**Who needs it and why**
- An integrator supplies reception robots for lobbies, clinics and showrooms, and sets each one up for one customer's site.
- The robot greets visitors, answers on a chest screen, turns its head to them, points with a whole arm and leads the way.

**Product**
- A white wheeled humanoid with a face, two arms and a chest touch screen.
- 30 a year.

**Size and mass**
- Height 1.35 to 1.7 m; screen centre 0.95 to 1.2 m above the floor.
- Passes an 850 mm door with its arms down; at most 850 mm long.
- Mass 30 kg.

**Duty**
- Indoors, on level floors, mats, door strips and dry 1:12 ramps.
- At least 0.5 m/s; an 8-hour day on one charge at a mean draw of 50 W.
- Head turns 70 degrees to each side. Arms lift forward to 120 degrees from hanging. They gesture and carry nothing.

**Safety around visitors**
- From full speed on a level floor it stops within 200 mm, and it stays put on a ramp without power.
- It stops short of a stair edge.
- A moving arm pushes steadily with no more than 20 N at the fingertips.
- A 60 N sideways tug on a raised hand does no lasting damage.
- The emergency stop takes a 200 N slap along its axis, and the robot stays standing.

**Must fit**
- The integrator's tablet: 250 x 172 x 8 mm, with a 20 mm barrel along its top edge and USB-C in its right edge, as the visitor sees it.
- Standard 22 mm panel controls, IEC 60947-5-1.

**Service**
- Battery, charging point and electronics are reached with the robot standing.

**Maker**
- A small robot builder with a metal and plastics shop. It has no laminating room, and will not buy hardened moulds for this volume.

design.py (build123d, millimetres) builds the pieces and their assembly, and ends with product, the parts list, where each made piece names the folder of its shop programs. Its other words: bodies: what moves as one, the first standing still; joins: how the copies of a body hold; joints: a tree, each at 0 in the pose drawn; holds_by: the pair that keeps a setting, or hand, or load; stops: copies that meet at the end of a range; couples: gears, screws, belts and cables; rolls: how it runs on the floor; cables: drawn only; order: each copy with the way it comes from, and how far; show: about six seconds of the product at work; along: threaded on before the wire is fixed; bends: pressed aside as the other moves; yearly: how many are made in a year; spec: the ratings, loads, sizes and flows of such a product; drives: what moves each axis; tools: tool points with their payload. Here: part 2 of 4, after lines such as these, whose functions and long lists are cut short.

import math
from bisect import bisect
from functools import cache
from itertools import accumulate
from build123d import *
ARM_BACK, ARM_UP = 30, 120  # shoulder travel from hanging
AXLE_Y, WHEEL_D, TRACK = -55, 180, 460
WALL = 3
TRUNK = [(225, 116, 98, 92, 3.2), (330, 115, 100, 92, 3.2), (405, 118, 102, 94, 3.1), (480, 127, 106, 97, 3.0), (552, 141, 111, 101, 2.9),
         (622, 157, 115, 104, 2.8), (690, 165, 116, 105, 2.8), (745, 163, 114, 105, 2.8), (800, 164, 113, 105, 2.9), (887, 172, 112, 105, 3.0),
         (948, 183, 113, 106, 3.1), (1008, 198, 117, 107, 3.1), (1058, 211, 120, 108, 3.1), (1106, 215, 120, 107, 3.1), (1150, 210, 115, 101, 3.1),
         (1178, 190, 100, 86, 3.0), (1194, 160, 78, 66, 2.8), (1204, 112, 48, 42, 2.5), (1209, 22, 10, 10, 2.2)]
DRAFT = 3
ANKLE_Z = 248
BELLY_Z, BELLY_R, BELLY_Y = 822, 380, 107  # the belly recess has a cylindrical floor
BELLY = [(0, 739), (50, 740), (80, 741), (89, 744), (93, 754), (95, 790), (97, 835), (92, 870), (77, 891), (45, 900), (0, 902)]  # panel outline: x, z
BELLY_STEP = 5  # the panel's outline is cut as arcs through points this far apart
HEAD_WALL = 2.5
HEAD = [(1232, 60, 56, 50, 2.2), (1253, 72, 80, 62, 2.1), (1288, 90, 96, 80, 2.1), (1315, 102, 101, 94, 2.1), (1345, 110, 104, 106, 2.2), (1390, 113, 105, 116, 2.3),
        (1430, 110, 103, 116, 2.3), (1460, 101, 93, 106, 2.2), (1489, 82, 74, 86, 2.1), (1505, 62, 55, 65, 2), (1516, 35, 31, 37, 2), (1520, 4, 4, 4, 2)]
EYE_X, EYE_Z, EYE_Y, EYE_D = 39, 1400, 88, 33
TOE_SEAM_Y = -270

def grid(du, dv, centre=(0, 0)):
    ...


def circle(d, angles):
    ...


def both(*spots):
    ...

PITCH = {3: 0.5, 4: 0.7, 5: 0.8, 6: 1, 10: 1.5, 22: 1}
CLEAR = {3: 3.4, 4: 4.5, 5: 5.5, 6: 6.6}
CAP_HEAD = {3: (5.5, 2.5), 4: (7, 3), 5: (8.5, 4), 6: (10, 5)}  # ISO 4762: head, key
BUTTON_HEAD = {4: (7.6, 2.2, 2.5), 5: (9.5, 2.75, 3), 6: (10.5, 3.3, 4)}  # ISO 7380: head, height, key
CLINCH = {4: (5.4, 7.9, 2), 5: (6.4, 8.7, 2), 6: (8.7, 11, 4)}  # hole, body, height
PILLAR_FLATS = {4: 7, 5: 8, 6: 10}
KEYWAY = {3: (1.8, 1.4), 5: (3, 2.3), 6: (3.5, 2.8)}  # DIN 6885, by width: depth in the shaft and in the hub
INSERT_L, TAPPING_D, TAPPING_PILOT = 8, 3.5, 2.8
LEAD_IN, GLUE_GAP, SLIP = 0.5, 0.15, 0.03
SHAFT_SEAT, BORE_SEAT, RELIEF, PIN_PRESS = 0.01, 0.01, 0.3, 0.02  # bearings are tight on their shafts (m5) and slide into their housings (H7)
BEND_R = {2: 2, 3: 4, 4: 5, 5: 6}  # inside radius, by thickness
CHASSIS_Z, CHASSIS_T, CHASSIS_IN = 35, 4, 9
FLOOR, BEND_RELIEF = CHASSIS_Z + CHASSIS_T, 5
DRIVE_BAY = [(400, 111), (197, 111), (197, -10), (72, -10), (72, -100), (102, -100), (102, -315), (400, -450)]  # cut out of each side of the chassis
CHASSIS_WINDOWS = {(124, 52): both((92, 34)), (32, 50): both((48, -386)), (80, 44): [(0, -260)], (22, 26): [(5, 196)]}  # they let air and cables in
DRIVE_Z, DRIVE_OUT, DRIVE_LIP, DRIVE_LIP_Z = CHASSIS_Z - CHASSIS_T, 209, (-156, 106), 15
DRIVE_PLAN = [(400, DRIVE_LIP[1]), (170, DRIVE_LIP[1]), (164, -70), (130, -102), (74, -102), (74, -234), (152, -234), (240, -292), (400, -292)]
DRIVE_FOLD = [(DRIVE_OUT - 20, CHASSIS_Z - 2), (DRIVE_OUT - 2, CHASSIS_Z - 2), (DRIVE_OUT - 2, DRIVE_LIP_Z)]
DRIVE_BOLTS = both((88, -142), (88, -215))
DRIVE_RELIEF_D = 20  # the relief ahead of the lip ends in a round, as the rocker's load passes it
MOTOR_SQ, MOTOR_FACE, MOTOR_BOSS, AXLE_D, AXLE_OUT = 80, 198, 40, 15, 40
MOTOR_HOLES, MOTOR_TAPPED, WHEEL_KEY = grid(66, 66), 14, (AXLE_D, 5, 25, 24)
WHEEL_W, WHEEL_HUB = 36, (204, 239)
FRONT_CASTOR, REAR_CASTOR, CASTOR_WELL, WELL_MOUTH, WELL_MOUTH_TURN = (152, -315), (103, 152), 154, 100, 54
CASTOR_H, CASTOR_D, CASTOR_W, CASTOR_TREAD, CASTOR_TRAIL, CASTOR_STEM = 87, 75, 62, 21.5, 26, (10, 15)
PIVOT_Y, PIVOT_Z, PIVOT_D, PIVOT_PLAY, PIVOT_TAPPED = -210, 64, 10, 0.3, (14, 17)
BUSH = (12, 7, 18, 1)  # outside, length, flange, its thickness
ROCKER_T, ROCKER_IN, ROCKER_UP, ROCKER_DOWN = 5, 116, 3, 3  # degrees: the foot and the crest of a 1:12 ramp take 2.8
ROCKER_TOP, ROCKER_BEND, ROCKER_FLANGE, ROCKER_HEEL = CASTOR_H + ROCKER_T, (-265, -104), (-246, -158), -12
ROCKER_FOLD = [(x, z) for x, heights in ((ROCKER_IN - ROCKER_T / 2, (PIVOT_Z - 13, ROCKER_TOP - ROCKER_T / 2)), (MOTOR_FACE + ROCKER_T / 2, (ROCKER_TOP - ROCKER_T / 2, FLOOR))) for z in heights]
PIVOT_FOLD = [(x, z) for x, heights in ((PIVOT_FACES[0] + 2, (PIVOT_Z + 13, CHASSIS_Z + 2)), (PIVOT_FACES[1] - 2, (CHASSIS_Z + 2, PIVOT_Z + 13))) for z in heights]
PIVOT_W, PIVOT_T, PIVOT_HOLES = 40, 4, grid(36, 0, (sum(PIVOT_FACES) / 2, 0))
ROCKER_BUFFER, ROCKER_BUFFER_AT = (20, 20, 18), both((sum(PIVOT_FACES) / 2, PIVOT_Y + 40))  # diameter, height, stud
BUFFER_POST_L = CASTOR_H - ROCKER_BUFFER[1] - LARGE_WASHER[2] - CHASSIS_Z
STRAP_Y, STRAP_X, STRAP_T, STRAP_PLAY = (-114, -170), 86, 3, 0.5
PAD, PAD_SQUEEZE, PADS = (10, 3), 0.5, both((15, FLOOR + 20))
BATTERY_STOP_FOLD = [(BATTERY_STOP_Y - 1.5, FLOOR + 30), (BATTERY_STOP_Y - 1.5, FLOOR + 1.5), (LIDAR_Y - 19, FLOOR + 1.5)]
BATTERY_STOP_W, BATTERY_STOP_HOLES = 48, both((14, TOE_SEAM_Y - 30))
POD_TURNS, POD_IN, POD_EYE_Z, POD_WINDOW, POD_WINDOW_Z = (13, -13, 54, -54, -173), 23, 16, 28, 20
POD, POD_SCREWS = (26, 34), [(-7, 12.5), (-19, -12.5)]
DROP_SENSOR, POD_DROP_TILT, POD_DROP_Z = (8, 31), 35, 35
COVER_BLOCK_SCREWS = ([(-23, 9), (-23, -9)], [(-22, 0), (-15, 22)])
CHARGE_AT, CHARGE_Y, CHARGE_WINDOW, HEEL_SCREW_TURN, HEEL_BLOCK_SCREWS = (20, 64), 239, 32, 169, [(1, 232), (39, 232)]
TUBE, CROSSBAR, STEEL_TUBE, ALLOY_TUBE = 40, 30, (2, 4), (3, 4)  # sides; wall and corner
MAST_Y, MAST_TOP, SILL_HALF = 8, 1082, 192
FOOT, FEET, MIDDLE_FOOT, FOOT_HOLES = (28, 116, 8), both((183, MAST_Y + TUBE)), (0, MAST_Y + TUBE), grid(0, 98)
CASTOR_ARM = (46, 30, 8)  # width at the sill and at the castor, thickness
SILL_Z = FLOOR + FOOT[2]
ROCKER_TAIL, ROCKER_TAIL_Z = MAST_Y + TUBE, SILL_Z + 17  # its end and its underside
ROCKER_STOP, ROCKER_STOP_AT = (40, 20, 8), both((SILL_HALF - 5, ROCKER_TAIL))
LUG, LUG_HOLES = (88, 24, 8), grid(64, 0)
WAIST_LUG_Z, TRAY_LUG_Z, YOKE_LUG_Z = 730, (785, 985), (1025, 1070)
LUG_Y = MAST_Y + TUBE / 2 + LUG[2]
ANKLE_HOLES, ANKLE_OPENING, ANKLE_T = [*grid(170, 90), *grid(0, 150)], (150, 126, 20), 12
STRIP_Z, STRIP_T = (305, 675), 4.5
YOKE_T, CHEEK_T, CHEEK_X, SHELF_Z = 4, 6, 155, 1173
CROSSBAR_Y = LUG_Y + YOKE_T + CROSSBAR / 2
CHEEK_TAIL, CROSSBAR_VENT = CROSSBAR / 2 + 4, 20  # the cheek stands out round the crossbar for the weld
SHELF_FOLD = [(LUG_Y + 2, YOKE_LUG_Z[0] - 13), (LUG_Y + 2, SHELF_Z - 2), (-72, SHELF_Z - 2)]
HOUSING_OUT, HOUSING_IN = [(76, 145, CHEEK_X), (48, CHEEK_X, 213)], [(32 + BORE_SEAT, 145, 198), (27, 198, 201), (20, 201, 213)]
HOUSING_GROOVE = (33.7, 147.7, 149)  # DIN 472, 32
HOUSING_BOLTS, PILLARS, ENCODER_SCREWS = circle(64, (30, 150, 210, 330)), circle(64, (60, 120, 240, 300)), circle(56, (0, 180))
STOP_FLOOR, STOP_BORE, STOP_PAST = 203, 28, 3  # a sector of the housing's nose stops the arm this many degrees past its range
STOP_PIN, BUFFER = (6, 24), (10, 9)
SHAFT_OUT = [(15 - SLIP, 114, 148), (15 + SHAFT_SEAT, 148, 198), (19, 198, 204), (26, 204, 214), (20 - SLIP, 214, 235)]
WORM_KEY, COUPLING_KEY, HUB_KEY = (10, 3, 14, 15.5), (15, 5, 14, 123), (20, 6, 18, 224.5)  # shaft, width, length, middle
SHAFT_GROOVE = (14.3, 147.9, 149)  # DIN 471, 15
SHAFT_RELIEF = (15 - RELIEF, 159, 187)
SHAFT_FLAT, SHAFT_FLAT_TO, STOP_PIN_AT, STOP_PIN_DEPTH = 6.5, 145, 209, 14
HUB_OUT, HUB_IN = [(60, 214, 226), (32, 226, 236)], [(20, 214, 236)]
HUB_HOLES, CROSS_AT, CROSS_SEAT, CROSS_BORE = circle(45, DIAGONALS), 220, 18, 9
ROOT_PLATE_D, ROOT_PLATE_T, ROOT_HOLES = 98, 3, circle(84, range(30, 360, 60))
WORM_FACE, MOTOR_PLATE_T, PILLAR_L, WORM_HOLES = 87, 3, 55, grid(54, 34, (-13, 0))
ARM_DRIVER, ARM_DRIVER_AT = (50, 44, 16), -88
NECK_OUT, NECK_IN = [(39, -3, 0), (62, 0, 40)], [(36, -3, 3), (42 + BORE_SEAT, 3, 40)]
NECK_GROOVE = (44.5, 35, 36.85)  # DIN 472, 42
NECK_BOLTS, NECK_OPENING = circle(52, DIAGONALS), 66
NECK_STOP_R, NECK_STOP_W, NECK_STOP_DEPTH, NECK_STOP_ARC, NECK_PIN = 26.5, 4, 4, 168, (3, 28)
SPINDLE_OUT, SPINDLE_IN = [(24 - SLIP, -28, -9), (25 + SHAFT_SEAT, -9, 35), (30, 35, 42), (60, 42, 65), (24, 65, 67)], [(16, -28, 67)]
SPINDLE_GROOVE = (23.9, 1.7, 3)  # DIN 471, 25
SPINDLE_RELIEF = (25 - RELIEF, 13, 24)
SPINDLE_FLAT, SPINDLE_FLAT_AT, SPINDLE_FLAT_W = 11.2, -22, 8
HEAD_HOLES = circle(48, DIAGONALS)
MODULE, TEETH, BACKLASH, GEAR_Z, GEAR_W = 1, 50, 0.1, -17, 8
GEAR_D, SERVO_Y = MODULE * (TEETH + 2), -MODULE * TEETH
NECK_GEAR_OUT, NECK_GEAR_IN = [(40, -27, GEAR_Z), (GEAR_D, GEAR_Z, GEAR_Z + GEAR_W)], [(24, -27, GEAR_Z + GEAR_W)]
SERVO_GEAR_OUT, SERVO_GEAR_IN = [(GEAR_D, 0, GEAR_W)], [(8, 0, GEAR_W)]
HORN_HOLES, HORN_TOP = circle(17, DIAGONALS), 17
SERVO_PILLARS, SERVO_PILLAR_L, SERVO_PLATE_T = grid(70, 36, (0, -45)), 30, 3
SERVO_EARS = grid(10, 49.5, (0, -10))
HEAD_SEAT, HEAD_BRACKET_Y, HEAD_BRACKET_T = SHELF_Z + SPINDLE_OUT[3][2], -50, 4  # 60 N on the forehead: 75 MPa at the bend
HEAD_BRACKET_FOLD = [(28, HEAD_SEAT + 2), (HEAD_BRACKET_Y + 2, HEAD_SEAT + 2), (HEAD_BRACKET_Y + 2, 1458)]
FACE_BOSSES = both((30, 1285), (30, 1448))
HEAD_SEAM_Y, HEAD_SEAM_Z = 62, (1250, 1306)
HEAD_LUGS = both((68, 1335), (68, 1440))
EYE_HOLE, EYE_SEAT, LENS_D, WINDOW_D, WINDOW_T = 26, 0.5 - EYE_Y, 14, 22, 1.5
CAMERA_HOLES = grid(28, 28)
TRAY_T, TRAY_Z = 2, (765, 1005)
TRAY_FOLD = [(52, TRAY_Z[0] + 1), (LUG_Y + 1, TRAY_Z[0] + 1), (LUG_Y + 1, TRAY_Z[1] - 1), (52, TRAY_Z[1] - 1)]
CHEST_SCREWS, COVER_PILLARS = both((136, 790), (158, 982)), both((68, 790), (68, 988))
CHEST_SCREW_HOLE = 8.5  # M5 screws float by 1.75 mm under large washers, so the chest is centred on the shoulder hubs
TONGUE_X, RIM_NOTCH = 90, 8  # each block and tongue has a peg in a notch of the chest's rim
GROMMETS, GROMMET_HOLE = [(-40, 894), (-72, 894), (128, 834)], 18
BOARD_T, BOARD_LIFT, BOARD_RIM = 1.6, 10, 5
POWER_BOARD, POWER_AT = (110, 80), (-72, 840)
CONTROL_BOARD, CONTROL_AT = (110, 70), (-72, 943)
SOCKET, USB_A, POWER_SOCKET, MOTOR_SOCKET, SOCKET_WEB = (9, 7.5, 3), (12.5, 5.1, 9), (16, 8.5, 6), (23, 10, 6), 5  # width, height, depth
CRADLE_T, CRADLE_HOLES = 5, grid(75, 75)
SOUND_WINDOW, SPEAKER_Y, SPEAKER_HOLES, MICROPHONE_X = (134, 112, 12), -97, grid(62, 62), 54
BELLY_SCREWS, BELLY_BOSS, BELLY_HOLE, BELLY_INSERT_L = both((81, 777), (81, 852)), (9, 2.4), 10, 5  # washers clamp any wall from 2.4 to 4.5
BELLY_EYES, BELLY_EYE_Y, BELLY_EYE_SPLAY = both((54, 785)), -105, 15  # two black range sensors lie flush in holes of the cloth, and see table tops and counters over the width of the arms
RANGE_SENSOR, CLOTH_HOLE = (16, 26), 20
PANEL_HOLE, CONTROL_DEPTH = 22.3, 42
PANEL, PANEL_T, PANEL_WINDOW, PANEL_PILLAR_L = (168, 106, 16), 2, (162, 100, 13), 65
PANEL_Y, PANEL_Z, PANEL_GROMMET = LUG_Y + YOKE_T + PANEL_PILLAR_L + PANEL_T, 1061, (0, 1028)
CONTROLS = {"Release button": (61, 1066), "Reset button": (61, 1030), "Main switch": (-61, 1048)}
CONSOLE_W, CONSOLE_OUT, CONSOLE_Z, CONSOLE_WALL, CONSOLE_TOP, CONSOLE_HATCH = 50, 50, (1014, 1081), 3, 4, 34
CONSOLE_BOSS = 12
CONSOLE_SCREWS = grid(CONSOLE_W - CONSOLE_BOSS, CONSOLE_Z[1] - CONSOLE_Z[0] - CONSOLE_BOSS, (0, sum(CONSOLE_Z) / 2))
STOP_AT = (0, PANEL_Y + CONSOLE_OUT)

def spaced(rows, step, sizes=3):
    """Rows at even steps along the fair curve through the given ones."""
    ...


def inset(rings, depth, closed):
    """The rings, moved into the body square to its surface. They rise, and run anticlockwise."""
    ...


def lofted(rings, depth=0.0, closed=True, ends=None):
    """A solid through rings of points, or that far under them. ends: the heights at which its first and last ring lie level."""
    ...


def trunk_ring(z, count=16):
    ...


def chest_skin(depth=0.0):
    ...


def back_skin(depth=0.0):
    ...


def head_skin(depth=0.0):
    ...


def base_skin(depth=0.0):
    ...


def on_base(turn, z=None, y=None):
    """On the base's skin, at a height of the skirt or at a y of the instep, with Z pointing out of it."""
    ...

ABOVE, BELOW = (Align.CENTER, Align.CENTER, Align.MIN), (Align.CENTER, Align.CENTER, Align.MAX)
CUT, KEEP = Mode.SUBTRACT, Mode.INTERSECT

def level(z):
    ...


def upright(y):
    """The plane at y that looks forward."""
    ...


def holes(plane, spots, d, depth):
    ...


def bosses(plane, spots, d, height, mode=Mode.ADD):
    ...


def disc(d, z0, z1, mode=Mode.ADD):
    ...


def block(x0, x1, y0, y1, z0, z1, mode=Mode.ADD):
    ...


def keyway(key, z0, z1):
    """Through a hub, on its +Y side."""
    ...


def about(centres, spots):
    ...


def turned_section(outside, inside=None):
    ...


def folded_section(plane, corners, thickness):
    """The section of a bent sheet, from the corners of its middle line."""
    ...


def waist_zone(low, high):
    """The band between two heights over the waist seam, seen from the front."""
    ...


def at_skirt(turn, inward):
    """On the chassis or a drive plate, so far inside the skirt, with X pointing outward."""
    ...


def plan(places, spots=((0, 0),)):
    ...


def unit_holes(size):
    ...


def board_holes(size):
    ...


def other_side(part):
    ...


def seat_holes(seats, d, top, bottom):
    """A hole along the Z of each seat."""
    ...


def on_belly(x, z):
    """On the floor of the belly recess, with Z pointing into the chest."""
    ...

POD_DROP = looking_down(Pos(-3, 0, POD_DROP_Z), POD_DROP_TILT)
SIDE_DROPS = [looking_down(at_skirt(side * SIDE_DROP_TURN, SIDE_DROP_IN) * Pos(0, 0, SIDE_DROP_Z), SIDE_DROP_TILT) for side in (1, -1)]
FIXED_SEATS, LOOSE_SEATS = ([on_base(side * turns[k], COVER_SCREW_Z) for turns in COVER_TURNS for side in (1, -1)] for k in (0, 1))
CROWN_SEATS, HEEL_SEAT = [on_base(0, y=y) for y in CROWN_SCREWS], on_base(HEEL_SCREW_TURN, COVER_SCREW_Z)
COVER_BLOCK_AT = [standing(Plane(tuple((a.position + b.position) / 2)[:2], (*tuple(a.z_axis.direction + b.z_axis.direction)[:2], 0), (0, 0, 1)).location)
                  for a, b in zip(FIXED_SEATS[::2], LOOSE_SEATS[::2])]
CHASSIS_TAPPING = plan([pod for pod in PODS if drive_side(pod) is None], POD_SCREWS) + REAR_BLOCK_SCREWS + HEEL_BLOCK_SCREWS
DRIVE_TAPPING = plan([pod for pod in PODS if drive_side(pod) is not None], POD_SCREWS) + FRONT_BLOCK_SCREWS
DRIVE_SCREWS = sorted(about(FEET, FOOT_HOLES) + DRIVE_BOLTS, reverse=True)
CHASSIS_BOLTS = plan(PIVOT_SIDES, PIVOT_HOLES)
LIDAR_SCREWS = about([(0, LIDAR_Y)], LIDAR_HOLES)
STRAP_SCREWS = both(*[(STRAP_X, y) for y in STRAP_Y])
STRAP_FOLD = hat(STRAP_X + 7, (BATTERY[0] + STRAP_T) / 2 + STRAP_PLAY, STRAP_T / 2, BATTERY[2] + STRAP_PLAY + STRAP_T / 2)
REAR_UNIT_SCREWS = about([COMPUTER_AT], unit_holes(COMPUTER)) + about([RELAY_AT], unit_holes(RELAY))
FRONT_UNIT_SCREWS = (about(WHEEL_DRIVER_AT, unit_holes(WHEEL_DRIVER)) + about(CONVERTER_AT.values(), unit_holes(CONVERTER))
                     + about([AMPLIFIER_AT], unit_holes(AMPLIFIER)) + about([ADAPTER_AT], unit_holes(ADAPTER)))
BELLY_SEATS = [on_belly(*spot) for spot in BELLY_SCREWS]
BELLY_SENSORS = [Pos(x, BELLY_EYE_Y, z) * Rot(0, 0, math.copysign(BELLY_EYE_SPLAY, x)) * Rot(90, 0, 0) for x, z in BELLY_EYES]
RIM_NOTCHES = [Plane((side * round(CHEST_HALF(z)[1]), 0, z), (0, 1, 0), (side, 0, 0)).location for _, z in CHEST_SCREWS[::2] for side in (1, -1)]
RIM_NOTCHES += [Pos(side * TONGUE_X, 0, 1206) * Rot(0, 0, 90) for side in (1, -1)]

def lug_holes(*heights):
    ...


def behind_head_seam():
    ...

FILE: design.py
def make_head_cover():
    with BuildPart() as room:
        add(head_skin(HEAD_WALL))
        block(-150, 150, -150, 150, 1200, HEAD[0][0] + HEAD_WALL, CUT)
        holes(upright(HEAD_SEAM_Y - 1), HEAD_LUGS, 12, 80)
    with BuildPart() as cover:
        add(head_skin())
        add(room.part, mode=CUT)
        extrude(behind_head_seam(), 150, both=True, mode=KEEP)
        holes(level(HEAD[0][0] + 4), [(0, 0)], NECK_OPENING, 6)
        holes(upright(HEAD_SEAM_Y), HEAD_LUGS, CLEAR[4], 5)
        holes(upright(HEAD_SEAM_Y + 3), HEAD_LUGS, 8, 60)
    return cover.part


def make_eye_bezel():
    with BuildPart() as bezel:
        disc(EYE_D, 0, 3)
        fillet(bezel.edges().sort_by(Axis.Z)[-1], 2)
        disc(EYE_HOLE - 2 * GLUE_GAP, -6, 0)
        chamfer(bezel.edges().sort_by(Axis.Z)[0], LEAD_IN)
        disc(WINDOW_D + 2 * GLUE_GAP, 3 - WINDOW_T, 3, CUT)
        disc(LENS_D + 0.4, -6, 3, CUT)
    return bezel.part


def make_eye_window():
    with BuildPart() as window:
        disc(WINDOW_D, 0, WINDOW_T)
    return window.part


def belly_layer(under, over):
    """The belly panel's outline, between two heights over the floor of its recess."""
    with BuildPart() as layer:
        with BuildSketch(upright(-60)):
            with BuildLine():
                edge = spaced(BELLY, BELLY_STEP, 2)
                edge = edge + [(-x, z) for x, z in edge[-2::-1]]
                for k in range(0, len(edge) - 1, 2):
                    ThreePointArc(*map(tuple, edge[k:k + 3]))
            make_face()
        extrude(amount=70)
        bosses(level(700), [(0, BELLY_R - BELLY_Y)], 2 * (BELLY_R + over), 250, KEEP)
        bosses(level(700), [(0, BELLY_R - BELLY_Y)], 2 * (BELLY_R + under), 250, CUT)
    return layer.part


FRAME_LAYER, CLOTH_LAYER = (0.3, 3.2), (3.2, 3.8)


def make_belly_frame():
    with BuildPart() as frame:
        block(-42, MICROPHONE_X + 8, -BELLY_Y - 10, SPEAKER_Y, BELLY_Z - 42, BELLY_Z + 42)
        side, edge = SOUND_WINDOW[0] / 2, SOUND_WINDOW[1] / 2
        with Locations(*[sensor * Pos(0, 0, -14) for sensor in BELLY_SENSORS]):
            Cylinder(RANGE_SENSOR[0] / 2 + 3, 20, align=ABOVE)
        bosses(upright(SPEAKER_Y), grid(80, 2 * edge - 6.6, (0, BELLY_Z)) + grid(2 * side - 6.6, 50, (0, BELLY_Z)), 6, 20)  # pegs locate it in the window
        bosses(level(700), [(0, BELLY_R - BELLY_Y)], 2 * (BELLY_R + 1), 250, KEEP)
        add(belly_layer(*FRAME_LAYER))
        with Locations(*[seat * Pos(0, 0, BELLY_BOSS[1]) for seat in BELLY_SEATS]):
            Cylinder(BELLY_BOSS[0] / 2, BELLY_BOSS[1] + 1, align=BELOW)
        seat_holes(BELLY_SEATS, 5, BELLY_BOSS[1], -5)
        seat_holes(BELLY_SENSORS, RANGE_SENSOR[0] + 2 * GLUE_GAP, 0, -20)
        seat_holes(BELLY_SENSORS, RANGE_SENSOR[0] + 3.5, 12, 0)
        with BuildSketch(upright(SPEAKER_Y)):
            with Locations((0, BELLY_Z)):
                Circle(35)
                with GridLocations(18, 0, 3, 1):
                    Rectangle(2.5, 80, mode=CUT)  # bars behind the cloth
                with Locations((MICROPHONE_X, 0)):
                    Circle(3)
        extrude(amount=20, mode=CUT)
        bosses(upright(SPEAKER_Y), [(MICROPHONE_X, BELLY_Z)], 10, 5, CUT)
        bosses(upright(SPEAKER_Y), about([(0, BELLY_Z)], SPEAKER_HOLES), TAPPING_PILOT, 9, CUT)
    return frame.part


def make_belly_cloth():
    with BuildPart() as cloth:
        add(belly_layer(*CLOTH_LAYER))
        seat_holes([on_belly(*spot) for spot in BELLY_EYES], CLOTH_HOLE, 0, -5)
    return cloth.part


# ======== What holds the shells

def seam_tongue(bounds, inward, notch):
    """Bonded into the chest at the side seam; its rear half guides the back cover."""
    x0, x1, y0, y1, z0, z1 = bounds
    with BuildPart() as rear:
        block(x0, x1, -1, y1, z0, z1)
        add(back_skin(WALL).moved(Pos(Vector(inward) * 0.6)), mode=KEEP)
    with BuildPart() as tongue:
        block(x0, x1, y0, -1, z0, z1)
        add(chest_skin(WALL).moved(Pos(Vector(inward) * GLUE_GAP)), mode=KEEP)
        add(rear.part)
        with BuildSketch(Plane(notch).offset(-WALL - 2)):
            Circle(RIM_NOTCH / 2 - GLUE_GAP)
            Rectangle(RIM_NOTCH, RIM_NOTCH, align=(Align.MIN, Align.CENTER), mode=CUT)
        extrude(amount=WALL + 1)
    return tongue.part


@cache
def make_left_chest_block(row):
    x, z = CHEST_SCREWS[2 * row]
    with BuildPart() as chest_block:
        add(seam_tongue((x - 8, x + 50, -36, LUG_Y, z - 14, z + 14), (-1, 0, 0), RIM_NOTCHES[2 * row]))
        block(x - 9, x + 12, -37, LUG_Y - 16, z - 15, z + 15, CUT)
        bosses(upright(LUG_Y), [(x, z)], 6, INSERT_L + 2, CUT)
    return chest_block.part


def make_right_chest_block(row):
    return other_side(make_left_chest_block(row))


@cache
def make_left_tongue():
    return seam_tongue((TONGUE_X - 20, TONGUE_X + 20, -20, 10, 1196, 1215), (0, 0, -1), RIM_NOTCHES[4])


def make_right_tongue():
    return other_side(make_left_tongue())


@cache
def make_left_cover_block(row):
    """Stands behind a seam, and takes a screw of each cover. The front one is on the drive plate; the rear one is on the chassis, and holds a drop sensor."""
    place = COVER_BLOCK_AT[row]
    with BuildPart() as cover_block:
        with BuildSketch(Plane(place)):
            with Locations((-11, 0)):
                Rectangle(34, 60 if row else 44)
        extrude(amount=46 if row else 26)
        add(base_skin(WALL).moved(Pos(place.x_axis.direction * -0.05)), mode=KEEP)
        if row:
            split(bisect_by=Plane(SIDE_DROPS[0]), keep=Keep.BOTTOM)
            seat_holes(SIDE_DROPS[:1], DROP_SENSOR[0] + 2 * GLUE_GAP, 1, -50)
        seat_holes([FIXED_SEATS[2 * row], LOOSE_SEATS[2 * row]], 5, 0, -WALL - INSERT_L - 2)
        bosses(Plane(place), COVER_BLOCK_SCREWS[row], TAPPING_PILOT, 11, CUT)
    return cover_block.part


def make_right_cover_block(row):
    return other_side(make_left_cover_block(row))


def make_crown_block():
    """Joins the toe cover to the base cover at the top of their seam."""
    with BuildPart() as crown_block:
        with BuildSketch(Plane(on_base(0, y=TOE_SEAM_Y))):
            RectangleRounded(30, 42, 4)
        extrude(amount=-WALL - INSERT_L - 4)
        add(base_skin(WALL).moved(Pos(0, 0, -0.05)), mode=KEEP)
        seat_holes(CROWN_SEATS, 5, 0, -20)
    return crown_block.part


def make_heel_block():
    """Carries the charge socket, which stays in place when the heel cover comes off."""
    with BuildPart() as heel_block:
        block(-5, 56, CHARGE_Y - 13, CHARGE_Y + 20, FLOOR, CHARGE_AT[1] + 20)
        add(base_skin(WALL).moved(Pos(0, -0.05)), mode=KEEP)
        holes(upright(CHARGE_Y), [CHARGE_AT], CHARGE_WINDOW, 20)
        bosses(upright(CHARGE_Y), [CHARGE_AT], PANEL_HOLE, 4, CUT)
        bosses(upright(CHARGE_Y - 4), [CHARGE_AT], CHARGE_WINDOW, 10, CUT)
        seat_holes([HEEL_SEAT], 5, 0, -WALL - INSERT_L - 2)
        bosses(level(FLOOR), HEEL_BLOCK_SCREWS, TAPPING_PILOT, 11, CUT)
    return heel_block.part


def pedestal_room(low, high, depth):
    return lofted([trunk_ring(z) for z in range(low, high + 1, 6)], depth, ends=(low, high))


def make_ankle_ring():
    with BuildPart() as ring:
        add(pedestal_room(ANKLE_Z, ANKLE_Z + ANKLE_T, WALL + GLUE_GAP))
        with BuildSketch(level(ANKLE_Z)):
            RectangleRounded(*ANKLE_OPENING)
        extrude(amount=ANKLE_T, mode=CUT)
        bosses(level(ANKLE_Z), ANKLE_HOLES, 6, INSERT_L + 2, CUT)
    return ring.part


def make_base_collar():
    with BuildPart() as collar:
        with BuildSketch(level(ANKLE_Z - ANKLE_T)):
            Rectangle(400, 400)
            RectangleRounded(*ANKLE_OPENING, mode=CUT)
        extrude(amount=ANKLE_T)
        add(base_skin(WALL).moved(Pos(0, 0, -0.25)), mode=KEEP)
        holes(level(ANKLE_Z), ANKLE_HOLES, CLEAR[5], ANKLE_T)
    return collar.part


def make_seam_strip():
    lean, rings = math.tan(math.radians(DRAFT)), []
    for z, half, *_ in (row for row in spaced(TRUNK, 10) if STRIP_Z[0] < row[0] < STRIP_Z[1]):
        rings.append([Vector(half - lean * abs(y), y, z) for y in (-10, 0, 10)])
    with BuildPart() as strip:
        with BuildSketch(Plane.XZ):
            with BuildLine():
                path = [(ring[1].X - 0.05, ring[1].Z) for ring in inset(rings, WALL + GLUE_GAP, False)]
                outer, inner = Spline(*path), Spline(*[(x - STRIP_T, z) for x, z in path])
                Line(outer @ 0, inner @ 0)
                Line(outer @ 1, inner @ 1)
            middle = make_face()
        for y in (1, -1):
            extrude(Plane.XZ * middle, 10, dir=(-lean, y, 0))
    return strip.part


def make_waist_band():
    with BuildPart() as room:
        add(pedestal_room(666, 762, WALL + 3))
        for x in (-52, 52):
            block(x - 3, x + 3, -150, 150, 688, 706, CUT)  # two spokes pass the mast
    with BuildPart() as spigot:
        add(pedestal_room(666, 762, WALL + 1))
        extrude(waist_zone(-6, 10), 200, both=True, mode=KEEP)
    with BuildPart() as band:
        add(pedestal_room(666, 762, WALL + GLUE_GAP))
        extrude(waist_zone(-18, -1), 200, both=True, mode=KEEP)
        add(spigot.part)
        add(room.part, mode=CUT)
        block(-52, 52, LUG_Y, LUG_Y + 6, 688, WAIST_LUG_Z + 12)
        holes(upright(LUG_Y), lug_holes(WAIST_LUG_Z), 10, 6)  # 2 mm of setting each way, under large washers
    return band.part


# ======== Base

def floor_plan():
    """What the skirt leaves for chassis and drive plates, less the castors' wells, which open towards it."""
    edge, castors = plan([at_skirt(turn, CHASSIS_IN) for turn in range(-170, 190, 10)]), both(FRONT_CASTOR, REAR_CASTOR)
    with BuildSketch() as outline:
        with BuildLine():
            for k in range(0, len(edge), 2):
                ThreePointArc(*(edge + edge)[k:k + 3])
        make_face()
        with Locations(*castors):
            Circle(CASTOR_WELL / 2, mode=CUT)
        with Locations(*[Pos(x, y) * Rot(0, 0, math.copysign(WELL_MOUTH_TURN if x > 0 else 180 - WELL_MOUTH_TURN, y)) for x, y in castors]):
            Rectangle(CASTOR_WELL, WELL_MOUTH, align=(Align.MIN, Align.CENTER), mode=CUT)
    return outline.sketch


def make_chassis():
    outline = floor_plan()
    with BuildPart() as chassis:
        with BuildSketch(level(CHASSIS_Z)):
            add(outline)
            for side in (1, -1):
                Polygon(*[(side * x, y) for x, y in DRIVE_BAY[::side]], align=None, mode=CUT)
            fillet([v for v in vertices() if (round(abs(v.X), 2), round(v.Y, 2)) in DRIVE_BAY], CHASSIS_T)
            for size, spots in CHASSIS_WINDOWS.items():
                with Locations(*spots):
                    RectangleRounded(*size, 10, mode=CUT)
        extrude(amount=CHASSIS_T)
        top = level(FLOOR)
        holes(top, about([*FEET, MIDDLE_FOOT], FOOT_HOLES), CLEAR[6], CHASSIS_T)
        for spots, thread in ((DRIVE_BOLTS, 6), (BATTERY_STOP_HOLES, 5), (STRAP_SCREWS, 4)):
            holes(top, spots, CLINCH[thread][0], CHASSIS_T)
        holes(top, CHASSIS_TAPPING, 4, CHASSIS_T)
        holes(top, LIDAR_SCREWS, CAP_HEAD[3][0] + 0.5, CHASSIS_T)  # the heads of the lidar's screws locate the battery stop
    return chassis.part


def make_drive_plate(side):
    """Its lip carries the rocker's load back to the mast's foot; its ear carries a sensor pod and a cover block. side: 1 on the left, -1 on the right."""
    (front, rear), flat, outline = DRIVE_LIP, DRIVE_OUT - CHASSIS_T - BEND_R[CHASSIS_T], floor_plan()
    with BuildPart() as plate:
        with BuildSketch(level(DRIVE_Z)):
            Polygon(*[(side * x, y) for x, y in DRIVE_PLAN[::side]], align=None)
            fillet(vertices(), 8)
            add(outline, mode=KEEP)
            with Locations((side * (flat + 57), (front + rear) / 2)):
                RectangleRounded(120, rear - front + 2 * BEND_RELIEF, 2, mode=CUT)
            with Locations((side * (flat - 3), front - DRIVE_RELIEF_D / 2)):
                Circle(DRIVE_RELIEF_D / 2, mode=CUT)
        extrude(amount=CHASSIS_T)
        extrude(folded_section(upright(rear), [(side * x, z) for x, z in DRIVE_FOLD], CHASSIS_T), rear - front, dir=(0, -1, 0))
        for spots, d in ((DRIVE_SCREWS + ROCKER_BUFFER_AT, CLEAR[6]), (CHASSIS_BOLTS, CLINCH[6][0]), (DRIVE_TAPPING, 4), (STRAP_SCREWS, CLINCH[4][1] + 0.6)):  # the straps' nuts locate it
            holes(level(CHASSIS_Z), [(x, y) for x, y in spots if side * x > 0], d, CHASSIS_T)
    return plate.part


def stop_height(y, degrees, stop_z):
    """Of a corner of the rocker that meets a stop at stop_z after so many degrees."""
    turn = math.radians(degrees)
    return PIVOT_Z + (stop_z - PIVOT_Z + (y - PIVOT_Y) * math.sin(turn)) / math.cos(turn)


@cache
def make_left_rocker():
    (front, rear), (x, y), setback = ROCKER_BEND, FRONT_CASTOR, ROCKER_T + BEND_R[ROCKER_T]
    inner, outer, top, notch = ROCKER_IN - ROCKER_T + setback, MOTOR_FACE + ROCKER_T - setback, WHEEL_D / 2 + 44, ROCKER_TOP - setback - 2
    flange_front, flange_rear = ROCKER_FLANGE
    heel, tail = stop_height(ROCKER_HEEL, ROCKER_UP, CHASSIS_Z), stop_height(ROCKER_TAIL, -ROCKER_DOWN, SILL_Z + TUBE)
    with BuildPart() as rocker:
        with BuildSketch(Plane.YZ.offset(MOTOR_FACE)) as web:
            Polygon((front, ROCKER_TOP - setback), (front, 66), (PIVOT_Y, CHASSIS_Z + 12), (ROCKER_HEEL, heel),
                    (ROCKER_HEEL, ROCKER_TAIL_Z), (ROCKER_TAIL, ROCKER_TAIL_Z), (ROCKER_TAIL, tail), (ROCKER_TAIL - ROCKER_STOP[1], tail), (ROCKER_HEEL, WHEEL_D / 2),
                    (ROCKER_HEEL, top), (rear + BEND_RELIEF, top), (rear + BEND_RELIEF, notch), (rear, notch), (rear, ROCKER_TOP - setback), align=None)
            fillet(web.vertices().group_by(Axis.Y)[-1], 8)
            fillet([v for v in web.vertices() if abs(v.Y - notch) < 0.01], 1.9)
        extrude(amount=ROCKER_T)
        with BuildSketch(level(CASTOR_H)) as deck:
            Polygon((outer, front), (outer, rear), (inner + 30, rear), (inner, flange_rear), (inner, flange_front), (x - 22, y - 17), (x + 22, y - 17), align=None)
            fillet(deck.vertices().group_by(Axis.Y)[0], 12)
        extrude(amount=ROCKER_T)
        (leg, foot), (_, high), (side, _), _ = ROCKER_FOLD
        extrude(folded_section(upright(flange_rear), [(leg, foot), (leg, high), (inner + 1, high)], ROCKER_T), flange_rear - flange_front, dir=(0, -1, 0))
        extrude(folded_section(upright(rear), [(outer - 1, high), (side, high), (side, notch)], ROCKER_T), rear - front, dir=(0, -1, 0))
        face = Plane.YZ.offset(MOTOR_FACE + ROCKER_T)
        holes(face, [(AXLE_Y, WHEEL_D / 2)], MOTOR_BOSS + 0.3, ROCKER_T)
        holes(face, about([(AXLE_Y, WHEEL_D / 2)], MOTOR_HOLES), CLEAR[6], ROCKER_T)
        holes(face, [(PIVOT_Y, PIVOT_Z)], 6.3, 100)
        holes(level(ROCKER_TOP), [FRONT_CASTOR], CASTOR_STEM[0] + 0.5, ROCKER_T)
    return rocker.part


def make_right_rocker():
    return other_side(make_left_rocker())


def make_pivot_bracket():
    with BuildPart() as bracket:
        extrude(folded_section(Plane.XZ, PIVOT_FOLD, PIVOT_T), PIVOT_W / 2, both=True)
        fillet(bracket.edges().filter_by(Axis.X).group_by(Axis.Z)[-1], 8)
        holes(Plane.YZ.offset(MOTOR_FACE), [(0, PIVOT_Z)], BUSH[0], 100)
        holes(level(CHASSIS_Z + PIVOT_T), PIVOT_HOLES, CLEAR[6], PIVOT_T)
    return bracket.part


PIVOT_OUT = [(PIVOT_D - SLIP, ROCKER_IN, MOTOR_FACE)]


def make_pivot_shaft():
    """Screwed between the rocker's legs; it turns in the bushes of the pivot bracket."""
    with BuildPart() as shaft:
        revolve(turned_section(PIVOT_OUT), Axis.Z)
        for d, depth in zip((6, 6 - PITCH[6]), PIVOT_TAPPED):
            holes(level(MOTOR_FACE), [(0, 0)], d, depth)
            bosses(level(ROCKER_IN), [(0, 0)], d, depth, CUT)
    return shaft.part


def make_battery_stop():
    """Presses the battery against the mast, and carries the lidar."""
    with BuildPart() as stop:
        extrude(folded_section(Plane.YZ, BATTERY_STOP_FOLD, STRAP_T), BATTERY_STOP_W / 2, both=True)
        holes(level(FLOOR + STRAP_T), BATTERY_STOP_HOLES, CLEAR[5], STRAP_T)
        holes(level(FLOOR + STRAP_T), LIDAR_SCREWS, CLEAR[3], STRAP_T)
    return stop.part


def make_battery_strap():
    with BuildPart() as strap:
        extrude(folded_section(Plane.XZ, STRAP_FOLD, STRAP_T), 10, both=True)
        holes(level(STRAP_T), both((STRAP_X, 0)), CLEAR[4], STRAP_T)
    return strap.part


def make_sensor_pod():
    with BuildPart() as pod:
        with BuildSketch(Plane.XZ):
            Polygon((0, 0), (0, 42), (-24, 64), (-36, 64), (-36, 44), (-POD[0], 36), (-POD[0], 0), align=None)
        extrude(amount=POD[1] / 2, both=True)
        split(bisect_by=Plane(POD_DROP), keep=Keep.BOTTOM)
        for side in (1, -1):
            block(-40, 1, side * 7, side * 20, 28, 80, CUT)
        holes(Plane.YZ, [(0, POD_EYE_Z)], RANGE_SENSOR[0] + 2 * GLUE_GAP, POD[0])
        seat_holes([POD_DROP], DROP_SENSOR[0] + 2 * GLUE_GAP, 1, -45)
        bosses(Plane.XY, POD_SCREWS, TAPPING_PILOT, 11, CUT)
    return pod.part


# ======== Mast and yoke

def make_tube(length, side, wall, corner):
    with BuildPart() as tube:
        with BuildSketch():
            RectangleRounded(side, side, corner)
            RectangleRounded(side - 2 * wall, side - 2 * wall, corner - wall, mode=CUT)
        extrude(amount=length)
    return tube.part

def make_mast():
    return make_tube(MAST_TOP - SILL_Z, TUBE, *ALLOY_TUBE)


def make_sill():
    """Carries the mast's weight and moment out to the rear castors and the drive plates' lips."""
    return make_tube(2 * SILL_HALF, TUBE, *ALLOY_TUBE)


def make_crossbar():
    return make_tube(2 * CHEEK_X, CROSSBAR, *STEEL_TUBE)


def make_tapped_bar(size, spots):
    with BuildPart() as bar:
        with BuildSketch():
            RectangleRounded(*size[:2], 4)
        extrude(amount=size[2])
        holes(level(size[2]), spots, 6, size[2])
    return bar.part


def make_mast_foot():
    return make_tapped_bar(FOOT, FOOT_HOLES)


def make_castor_arm():
    """Welded on the sill, it reaches back to a rear castor."""
    root, tip, thickness = CASTOR_ARM
    start = MAST_Y + TUBE / 2 + 4 - REAR_CASTOR[1]
    with BuildPart() as arm:
        with BuildSketch() as outline:
            half = [(root / 2, start), (root / 2, start + TUBE), (tip / 2, tip / 2)]
            Polygon(*half, *[(-x, y) for x, y in half[::-1]], align=None)
            fillet(outline.vertices(), 6)
        extrude(amount=thickness)
        disc(CASTOR_STEM[0] + 0.5, 0, thickness, CUT)
    return arm.part


def make_rocker_stop():
    """Welded on the end of the sill, it stands out over a rocker's tail."""
    with BuildPart() as stop:
        with BuildSketch():
            RectangleRounded(*ROCKER_STOP[:2], 4)
        extrude(amount=ROCKER_STOP[2])
    return stop.part


def make_mast_lug():
    return make_tapped_bar(LUG, LUG_HOLES)


def make_cheek():
    with BuildPart() as cheek:
        with BuildSketch() as outline:
            Circle(42)
            Polygon((0, -42), (CROSSBAR_Y + CHEEK_TAIL, -CHEEK_TAIL), (CROSSBAR_Y + CHEEK_TAIL, CHEEK_TAIL), (0, 42), align=None)
            fillet(outline.vertices().group_by(Axis.X)[-1], 6)
        extrude(amount=CHEEK_T)
        disc(HOUSING_OUT[1][0] + 0.3, 0, CHEEK_T, CUT)
        holes(level(CHEEK_T), [(v, u) for u, v in HOUSING_BOLTS], CLEAR[6], CHEEK_T)
        holes(level(CHEEK_T), [(CROSSBAR_Y, 0)], CROSSBAR_VENT, CHEEK_T)  # vents the crossbar
    return cheek.part


def make_neck_shelf():
    with BuildPart() as shelf:
        extrude(folded_section(Plane.YZ, SHELF_FOLD, YOKE_T), LUG[0] / 2, both=True)
        holes(upright(LUG_Y), lug_holes(*YOKE_LUG_Z), CLEAR[6], YOKE_T)
        holes(upright(LUG_Y), [(0, sum(YOKE_LUG_Z) / 2), (0, 1143)], 24, YOKE_T)
        holes(level(SHELF_Z), [(0, 0)], NECK_OUT[0][0] + 0.3, YOKE_T)
        holes(level(SHELF_Z), NECK_BOLTS, CLEAR[5], YOKE_T)
        holes(level(SHELF_Z), SERVO_PILLARS, 4, YOKE_T)
    return shelf.part


def make_tray():
    low, high = TRAY_Z
    half = [(110, low - 1), (110, low + 6), (147, low + 6), (149, 890), (172, high - 25), (172, high - 6), (110, high - 6), (110, high + 1)]
    with BuildPart() as tray:
        extrude(folded_section(Plane.YZ, TRAY_FOLD, TRAY_T), 200, both=True)
        with BuildSketch(upright(60)):
            Polygon(*half, *[(-x, z) for x, z in half[::-1]], align=None)
        extrude(amount=40, mode=KEEP)
        face = upright(LUG_Y)
        holes(face, lug_holes(*TRAY_LUG_Z), CLEAR[6], TRAY_T)
        holes(face, CHEST_SCREWS, CHEST_SCREW_HOLE, TRAY_T)
        holes(face, COVER_PILLARS, CLINCH[4][0], TRAY_T)
        holes(face, GROMMETS, GROMMET_HOLE, TRAY_T)
        holes(face, about([POWER_AT], board_holes(POWER_BOARD)) + about([CONTROL_AT], board_holes(CONTROL_BOARD)), 4.2, TRAY_T)
        holes(face, REAR_UNIT_SCREWS + FRONT_UNIT_SCREWS, CLEAR[3], TRAY_T)
    return tray.part


def make_control_panel():
    """Stands on the yoke, so that the back cover comes off with no cable on it."""
    with BuildPart() as panel:
        with BuildSketch():
            RectangleRounded(*PANEL)
        extrude(amount=PANEL_T)
        holes(level(PANEL_T), about([(0, -PANEL_Z)], CONTROLS.values()), PANEL_HOLE, PANEL_T)  # IEC 60947-5-1, 22 mm
        holes(level(PANEL_T), about([(0, -PANEL_Z)], lug_holes(*YOKE_LUG_Z)), CLEAR[6], PANEL_T)
        holes(level(PANEL_T), about([(0, -PANEL_Z)], CONSOLE_SCREWS), CLEAR[4], PANEL_T)
        holes(level(PANEL_T), about([(0, -PANEL_Z)], [PANEL_GROMMET]), GROMMET_HOLE, PANEL_T)
    return panel.part


def make_stop_console():
    """A hood on the control panel. With its mushroom it passes the back cover's window; a socket spanner reaches the button's nut through its floor."""
    low, high = CONSOLE_Z
    half, inside = CONSOLE_W / 2, CONSOLE_W / 2 - CONSOLE_WALL
    with BuildPart() as room:
        block(-inside, inside, PANEL_Y, STOP_AT[1], low + CONSOLE_WALL, high - CONSOLE_TOP)
        bosses(level(low + CONSOLE_WALL), [STOP_AT], 2 * inside, high - low - CONSOLE_WALL - CONSOLE_TOP)
        with Locations(*[(x, PANEL_Y, z) for x, z in CONSOLE_SCREWS]):
            Box(CONSOLE_BOSS, 2 * (INSERT_L + 5), CONSOLE_BOSS, mode=CUT)
    with BuildPart() as console:
        block(-half, half, PANEL_Y, STOP_AT[1], low, high)
        bosses(level(low), [STOP_AT], CONSOLE_W, high - low)
        fillet([edge for edge in console.edges().filter_by(Plane.XY) if edge.center().Y > PANEL_Y + 1], CONSOLE_WALL)
        add(room.part, mode=CUT)
        holes(level(high), [STOP_AT], PANEL_HOLE, CONSOLE_TOP)  # IEC 60947-5-1, 22 mm
        bosses(level(low), [STOP_AT], CONSOLE_HATCH, CONSOLE_WALL, CUT)
        holes(upright(PANEL_Y), CONSOLE_SCREWS, 5, INSERT_L + 2)
    return console.part


def make_tablet_cradle():
    with BuildPart() as cradle:
        with BuildSketch():
            RectangleRounded(92, 92, 8)
        extrude(amount=CRADLE_T)
        holes(level(CRADLE_T), CRADLE_HOLES, 4, CRADLE_T)
        disc(66, 0, CRADLE_T, CUT)
    return cradle.part


def make_board(size):
    with BuildPart() as board:
        Box(*size, BOARD_T, align=ABOVE)
        holes(level(BOARD_T), board_holes(size), 3.2, BOARD_T)
    return board.part


# ======== Shoulder

def make_shoulder_housing():
    with BuildPart() as housing:
        revolve(turned_section(HOUSING_OUT, HOUSING_IN), Axis.Z)
        disc(*HOUSING_GROOVE, CUT)
        for spots, thread in ((HOUSING_BOLTS, 6), (PILLARS, 5), (ENCODER_SCREWS, 3)):
            holes(level(CHEEK_X), spots, thread, 10)
        with BuildSketch(level(STOP_FLOOR)):
            for way, mode in ((1, Mode.ADD), (-1, KEEP)):  # what both half planes share is the pin's sector
                with Locations(Rot(0, 0, way * (90 - (ARM_BACK + ARM_UP) / 2 - STOP_PAST)) * Pos(-BUFFER[0] / 2, 0)):
                    Rectangle(40, 60, align=(Align.MIN, Align.CENTER), mode=mode)
            Circle(STOP_BORE / 2)
        extrude(amount=HOUSING_OUT[1][2] - STOP_FLOOR, mode=CUT)
    return housing.part


def spacer_steps(bearing, seats, outer):
    """Both spacers of a joint have one length. A collar centres the inner one in the outer one until the shaft is in."""
    bore, outside, width = bearing
    length = seats[1] - seats[0] - width
    if outer:
        return [(outside - 0.1, 0, length)], [(outside - 5, 0, length)]
    return [(bore + 4.5, 0, 2), (outside - 5.8, 2, length - 2), (bore + 4.5, length - 2, length)], [(bore + 0.2, 0, length)]


def relieve(d, z0, z1):
    """Between a shaft's two bearing seats, with a ramp up to each."""
    with BuildSketch(Plane.XZ) as section:
        Polygon((d / 2, z0 + 1), (d / 2 + RELIEF, z0 - 1), (d / 2 + RELIEF, z1 + 1), (d / 2, z1 - 1), align=None)
    revolve(section.sketch, Axis.Z, mode=CUT)


def make_spacer(bearing, seats, outer):
    with BuildPart() as spacer:
        revolve(turned_section(*spacer_steps(bearing, seats, outer)), Axis.Z)
    return spacer.part


def make_shoulder_shaft():
    with BuildPart() as shaft:
        revolve(turned_section(SHAFT_OUT), Axis.Z)
        disc(20, *SHAFT_GROOVE[1:], CUT)
        disc(*SHAFT_GROOVE)
        relieve(*SHAFT_RELIEF)
        block(SHAFT_FLAT, 10, -10, 10, 100, SHAFT_FLAT_TO, CUT)
        holes(Plane.YZ.offset(SHAFT_OUT[3][0] / 2), [(0, STOP_PIN_AT)], STOP_PIN[0] - PIN_PRESS, STOP_PIN_DEPTH)
        add([make_key(*COUPLING_KEY), make_key(*HUB_KEY)], mode=CUT)
        holes(Plane.YZ.offset(10), [(0, CROSS_AT)], 5, 20)
    return shaft.part


def make_shoulder_hub():
    with BuildPart() as hub:
        revolve(turned_section(HUB_OUT, HUB_IN), Axis.Z)
        holes(level(HUB_OUT[0][2]), HUB_HOLES, 5, 12)
        keyway(HUB_KEY, *HUB_IN[0][1:])
        bosses(Plane.YZ, [(0, CROSS_AT)], CLEAR[5], 40, CUT)
        bosses(Plane.YZ.offset(CROSS_SEAT), [(0, CROSS_AT)], CROSS_BORE, 20, CUT)
    return hub.part


def make_root_plate():
    with BuildPart() as plate:
        disc(ROOT_PLATE_D, 0, ROOT_PLATE_T)
        disc(HUB_OUT[1][0] + 0.3, 0, ROOT_PLATE_T, CUT)
        holes(level(ROOT_PLATE_T), HUB_HOLES, CLEAR[5], ROOT_PLATE_T)
        holes(level(ROOT_PLATE_T), ROOT_HOLES, CLEAR[4], ROOT_PLATE_T)
    return plate.part


ARM_DRIVER_SCREWS = [(ARM_DRIVER_AT, u) for u, _ in unit_holes(ARM_DRIVER)]


def make_motor_plate():
    with BuildPart() as plate:
        with BuildSketch() as outline:
            Polygon((24, -35), (24, 35), (-24, 35), (-50, 27), (-112, 27), (-112, -27), (-50, -27), (-24, -35), align=None)
            fillet(outline.vertices(), 5)
        extrude(amount=MOTOR_PLATE_T)
        disc(16.3, 0, MOTOR_PLATE_T, CUT)
        for spots, thread in ((PILLARS, 5), (WORM_HOLES, 4), (ARM_DRIVER_SCREWS, 3)):
            holes(level(MOTOR_PLATE_T), spots, CLEAR[thread], MOTOR_PLATE_T)
    return plate.part


def make_ring(outside, inside, height):
    with BuildPart() as ring:
        disc(outside, 0, height)
        disc(inside, 0, height, CUT)
    return ring.part


def make_felt_ring():
    return make_ring(HOUSING_IN[1][0] - 0.2, SHAFT_OUT[2][0] - 1.2, 2)  # squeezed by an eighth


# ======== Neck and head

def make_neck_housing():
    with BuildPart() as housing:
        revolve(turned_section(NECK_OUT, NECK_IN), Axis.Z)
        disc(*NECK_GROOVE, CUT)
        bosses(Plane.XY, NECK_BOLTS, 5, 10, CUT)
        bosses(Plane.XY, NECK_BOLTS, 4.2, 13, CUT)
        with BuildSketch(level(NECK_OUT[1][2])):
            with BuildLine(mode=Mode.PRIVATE):
                arc = CenterArc((0, 0), NECK_STOP_R, 90 - NECK_STOP_ARC / 2, NECK_STOP_ARC)
            SlotArc(arc, NECK_STOP_W)
        extrude(amount=-NECK_STOP_DEPTH, mode=CUT)
    return housing.part


def make_neck_spindle():
    with BuildPart() as spindle:
        revolve(turned_section(SPINDLE_OUT, SPINDLE_IN), Axis.Z)
        with Locations((0, 0, SPINDLE_GROOVE[1])):
            add(make_ring(30, SPINDLE_GROOVE[0], SPINDLE_GROOVE[2] - SPINDLE_GROOVE[1]), mode=CUT)
        relieve(*SPINDLE_RELIEF)
        block(SPINDLE_FLAT, 15, -10, 10, SPINDLE_FLAT_AT - SPINDLE_FLAT_W / 2, SPINDLE_FLAT_AT + SPINDLE_FLAT_W / 2, CUT)
        holes(level(SPINDLE_OUT[3][2]), HEAD_HOLES, 4, 10)
        holes(level(SPINDLE_OUT[3][2]), HEAD_HOLES, 3.3, 13)
        holes(level(SPINDLE_OUT[3][2]), [(0, NECK_STOP_R)], NECK_PIN[0] - PIN_PRESS, NECK_PIN[1])
    return spindle.part


def gear_outline():
    """Involute teeth of 20 degrees, one of them on +X."""
    pitch_r, pressure = MODULE * TEETH / 2, math.radians(20)
    radii = (pitch_r - 1.25 * MODULE, pitch_r, pitch_r + MODULE + 0.05)
    rolls = [math.acos(pitch_r * math.cos(pressure) / r) for r in radii]
    halves = [(math.pi * MODULE / 2 - BACKLASH) / (2 * pitch_r) + math.tan(pressure) - pressure - math.tan(a) + a for a in rolls]
    flanks = [[circle(2 * r, [360 * k / TEETH + way * math.degrees(a)])[0] for r, a in zip(radii, halves)][::-way] for k in range(TEETH) for way in (-1, 1)]
    with BuildSketch() as outline:
        with BuildLine():
            for flank, following in zip(flanks, flanks[1:] + flanks[:1]):
                ThreePointArc(*flank)
                Line(flank[-1], following[0])
        make_face()
    return outline.sketch


def make_neck_gear():
    with BuildPart() as gear:
        revolve(turned_section(NECK_GEAR_OUT, NECK_GEAR_IN), Axis.Z)
        extrude(gear_outline(), 40, both=True, mode=KEEP)
        bosses(Plane.YZ, [(0, SPINDLE_FLAT_AT)], 5, 22, CUT)
    return gear.part


def make_servo_gear():
    with BuildPart() as gear:
        revolve(turned_section(SERVO_GEAR_OUT, SERVO_GEAR_IN), Axis.Z)
        extrude(gear_outline(), 40, both=True, mode=KEEP)
        holes(level(GEAR_W), HORN_HOLES, CLEAR[3], GEAR_W)
    return gear.part


def make_servo_plate():
    with BuildPart() as plate:
        with BuildSketch() as outline:
            Polygon((43, -18), (-43, -18), (-43, -72), (-18, -92), (18, -92), (43, -72), align=None)
            fillet(outline.vertices(), 5)
            with Locations((0, SERVO_Y - 10)):
                RectangleRounded(21, 41.4, 1, mode=CUT)
            with Locations(*SERVO_PILLARS):
                SlotCenterToCenter(2, CLEAR[4], rotation=90, mode=CUT)  # sets the gears' mesh
        extrude(amount=SERVO_PLATE_T)
        holes(level(SERVO_PLATE_T), about([(0, SERVO_Y)], SERVO_EARS), 3, SERVO_PLATE_T)
    return plate.part


def make_head_bracket():
    half = [(32, HEAD_SEAT - 1), (32, HEAD_SEAT + 14), (39, 1276), (39, 1355), (62, 1378), (62, 1422), (38, 1459)]
    with BuildPart() as bracket:
        extrude(folded_section(Plane.YZ, HEAD_BRACKET_FOLD, HEAD_BRACKET_T), 70, both=True)
        with BuildSketch(upright(40)):
            Polygon(*half, *[(-x, z) for x, z in half[::-1]], align=None)
            with Locations((18, 1406)):
                RectangleRounded(56, 56, 12, mode=CUT)
            with Locations((0, 1340)):
                Circle(18, mode=CUT)
        extrude(amount=100, mode=KEEP)
        foot, face = level(HEAD_SEAT + HEAD_BRACKET_T), upright(HEAD_BRACKET_Y)
        holes(foot, [(0, 0)], SPINDLE_OUT[4][0] + 0.3, HEAD_BRACKET_T)
        holes(foot, HEAD_HOLES, CLEAR[4], HEAD_BRACKET_T)
        holes(face, FACE_BOSSES, CLEAR[4], HEAD_BRACKET_T)
        holes(face, about([(-EYE_X, EYE_Z)], CAMERA_HOLES), CLEAR[3], HEAD_BRACKET_T)
        holes(face, [(-EYE_X, EYE_Z)], 18, HEAD_BRACKET_T)
    return bracket.part


# ======== Standard parts

def hexagon(flats, z):
    with BuildSketch(level(z)) as outline:
        RegularPolygon(flats / 2, 6, major_radius=False)
    return outline.sketch


@cache
def make_cap_screw(d, length):
    head, key = CAP_HEAD[d]
    with BuildPart() as screw:
        disc(head, 0, d)
        chamfer(screw.edges().sort_by(Axis.Z)[-1], d / 10)
        disc(d, -length, 0)
        extrude(hexagon(key, d), -0.55 * d, mode=CUT)
    return screw.part


@cache
def make_button_screw(d, length):
    head, height, key = BUTTON_HEAD[d]
    with BuildPart() as screw:
        disc(head, 0, height)
        fillet(screw.edges().sort_by(Axis.Z)[-1], 0.85 * height)
        disc(d, -length, 0)
        extrude(hexagon(key, height), -0.6 * height, mode=CUT)
    return screw.part


def make_tapping_screw(length):
    with BuildPart() as screw:
        disc(6.6, 0, 2.4)
        fillet(screw.edges().sort_by(Axis.Z)[-1], 1)
        disc(TAPPING_D, -length, 0)
        block(-1.8, 1.8, -0.4, 0.4, 1.2, 3, CUT)
        block(-0.4, 0.4, -1.8, 1.8, 1.2, 3, CUT)
    return screw.part


def make_set_screw(d, length):
    with BuildPart() as screw:
        disc(d, -length, 0)
        chamfer(screw.edges().sort_by(Axis.Z)[0], 0.6)
        extrude(hexagon(d / 2, 0), -3, mode=CUT)
    return screw.part


def make_thin_nut():  # ISO 4035 M10
    with BuildPart() as nut:
        extrude(hexagon(16, 0), 5)
        disc(10, 0, 5, CUT)
    return nut.part


def make_bush():
    outside, length, flange, thickness = BUSH
    with BuildPart() as bush:
        disc(flange, 0, thickness)
        disc(outside, thickness - length, 0)
        disc(PIVOT_D + SLIP, -length, thickness, CUT)
    return bush.part


def make_pad():
    with BuildPart() as pad:
        disc(PAD[0], -PAD[1], 0)
    return pad.part


def make_rocker_buffer():
    d, height, _ = ROCKER_BUFFER
    with BuildPart() as rubber:
        disc(d, 2, height)
        fillet(rubber.edges().sort_by(Axis.Z)[-1], 1)
    return rubber.part


def make_buffer_stud():
    d, _, length = ROCKER_BUFFER
    with BuildPart() as stud:
        disc(d, 0, 2)
        disc(6, -length, 0)
        chamfer(stud.edges().sort_by(Axis.Z)[0], LEAD_IN)
    return stud.part


def make_buffer_post():
    with BuildPart() as post:
        extrude(hexagon(PILLAR_FLATS[6], 0), BUFFER_POST_L)
        disc(6, 0, BUFFER_POST_L, CUT)
    return post.part


def make_clinch_nut(d):
    hole, body, height = CLINCH[d]
    with BuildPart() as nut:
        disc(body, 0, height)
        disc(hole, -0.9, 0)
        disc(d, -1, height, CUT)
    return nut.part


def make_insert(d, length=INSERT_L):
    with BuildPart() as insert:
        disc(d + 1, -length, 0)
        disc(d, -length, 0, CUT)
    return insert.part


def make_rivet_nut():
    with BuildPart() as nut:
        disc(9, 0, 1)
        disc(6, -10, 0)
        disc(4, -10, 0, CUT)
        disc(4.7, -5.5, 1, CUT)
    return nut.part


def make_pillar(d, length, stud=8):
    with BuildPart() as pillar:
        extrude(hexagon(PILLAR_FLATS[d], 0), length)
        disc(d, -stud, 0)
        disc(d, length - 12, length, CUT)
    return pillar.part


def make_pin(d, length):
    with BuildPart() as pin:
        disc(d, 0, length)
        chamfer(pin.edges().filter_by(GeomType.CIRCLE), 0.3)
    return pin.part


def make_bearing_ring(bearing, outer):  # balls, cage and seals are drawn as part of the outer ring
    bore, outside, width = bearing
    split_d = bore + 0.32 * (outside - bore)
    with BuildPart() as ring:
        add(make_ring(outside, split_d + 0.5, width) if outer else make_ring(split_d, bore, width))
        chamfer(ring.edges().filter_by(GeomType.CIRCLE).group_by(SortBy.RADIUS)[-1 if outer else 0], 0.3)
    return ring.part


def make_circlip(outside, inside, thickness):  # of even width, without the eyes for the pliers
    with BuildPart() as clip:
        add(make_ring(outside, inside, thickness))
        block(-outside, 0, -inside / 8, inside / 8, 0, thickness, CUT)
    return clip.part


def make_grommet():
    with BuildPart() as grommet:
        disc(GROMMET_HOLE, 0, TRAY_T)
        disc(GROMMET_HOLE + 3, -2, 0)
        disc(GROMMET_HOLE + 3, TRAY_T, TRAY_T + 2)
        disc(GROMMET_HOLE - 4, -2, TRAY_T + 2, CUT)
    return grommet.part


def make_key(shaft, width, length, middle):  # DIN 6885 A
    with BuildPart() as key:
        with BuildSketch(upright(shaft / 2 - KEYWAY[width][0])):
            with Locations((0, middle)):
                SlotOverall(length, width, rotation=90)
        extrude(amount=-width)
    return key.part


MOTOR_SOCKETS = {"lead": (Pos(POWER_SOCKET[2] + 1 - MOTOR_SQ / 2, 0, -80) * Rot(0, -90, 0), MOTOR_SOCKET), "brake": (Pos(SOCKET[2] - 25, 0, -110) * Rot(0, -90, 0), SOCKET)}


def cut_sockets(seats):
    for seat, socket in seats.values():
        with BuildSketch(Plane(seat)) as mouth:
            Rectangle(*socket[:2])
            if socket != USB_A:
                chamfer(mouth.vertices().group_by(Axis.Y)[-1], 1.5)
        extrude(mouth.sketch, socket[2], mode=CUT)


def make_wheel_motor():
    with BuildPart() as motor:
        for side, z0, z1 in ((MOTOR_SQ, -44, 0), (MOTOR_SQ - 2, -101, -44)):
            with BuildSketch(level(z0)):
                RectangleRounded(side, side, 5 if z1 == 0 else 16)
            extrude(amount=z1 - z0)
        disc(50, -123, -101)  # the brake, under its cap
        disc(MOTOR_BOSS, 0, 3)
        disc(20.2, -20, 3, CUT)
        holes(Plane.XY, MOTOR_HOLES, 6, MOTOR_TAPPED)
        cut_sockets(MOTOR_SOCKETS)
    return motor.part


def make_wheel_shaft():
    with BuildPart() as shaft:
        revolve(turned_section([(20, -20, WHEEL_HUB[0] - MOTOR_FACE), (AXLE_D, WHEEL_HUB[0] - MOTOR_FACE, AXLE_OUT)]), Axis.Z)
        add(make_key(*WHEEL_KEY), mode=CUT)
        disc(6, AXLE_OUT - 16, AXLE_OUT, CUT)
    return shaft.part


def make_wheel_centre():
    inner, outer = (TRACK - WHEEL_W) / 2, (TRACK + WHEEL_W) / 2
    with BuildPart() as centre:
        disc(WHEEL_D - 30, inner, outer)
        disc(WHEEL_D - 38, inner, outer, CUT)
        disc(WHEEL_D - 34, TRACK / 2 - 2.5, TRACK / 2 + 2.5)
        holes(level(outer), circle(92, range(0, 360, 60)), 32, WHEEL_W)
        disc(34, *WHEEL_HUB)
        disc(AXLE_D + SLIP, *WHEEL_HUB, CUT)
        keyway(WHEEL_KEY, *WHEEL_HUB)
    return centre.part


def make_tyre():
    with BuildPart() as tyre:
        disc(WHEEL_D, (TRACK - WHEEL_W) / 2, (TRACK + WHEEL_W) / 2)
        fillet(tyre.edges().filter_by(GeomType.CIRCLE), 10)
        disc(WHEEL_D - 30, 0, TRACK, CUT)
    return tyre.part


CASTOR_AXLE = (0, CASTOR_TRAIL, CASTOR_D / 2 - CASTOR_H)


def make_castor_stem():
    d, length = CASTOR_STEM
    with BuildPart() as stem:
        disc(d, -37, length)
        chamfer(stem.edges().sort_by(Axis.Z)[-1], 1)
        extrude(hexagon(16, 0), -3)
    return stem.part


def make_castor_fork():  # the hood's edges are left square
    between = CASTOR_W - 2 * CASTOR_TREAD
    with BuildPart() as fork:
        with BuildSketch(Plane.YZ):  # hood
            with Locations(CASTOR_AXLE[1:]):
                Circle(CASTOR_D / 2 + 3)
                Rectangle(3 * CASTOR_D, 3 * CASTOR_D, rotation=35, align=(Align.CENTER, Align.MAX), mode=CUT)
        extrude(amount=CASTOR_W / 2 - 0.5, both=True)
        disc(between + 3, -40, -3.2)
        bosses(Plane.YZ.offset(-between / 2), [CASTOR_AXLE[1:]], 45, between)
        for x in (between / 2, -CASTOR_W / 2):
            bosses(Plane.YZ.offset(x), [CASTOR_AXLE[1:]], CASTOR_D + 2, CASTOR_TREAD, CUT)
        bosses(Plane.YZ.offset(4 - CASTOR_W / 2), [CASTOR_AXLE[1:]], 6, CASTOR_W - 8)
        disc(CASTOR_STEM[0] + 0.2, -37.2, 0, CUT)
    return fork.part
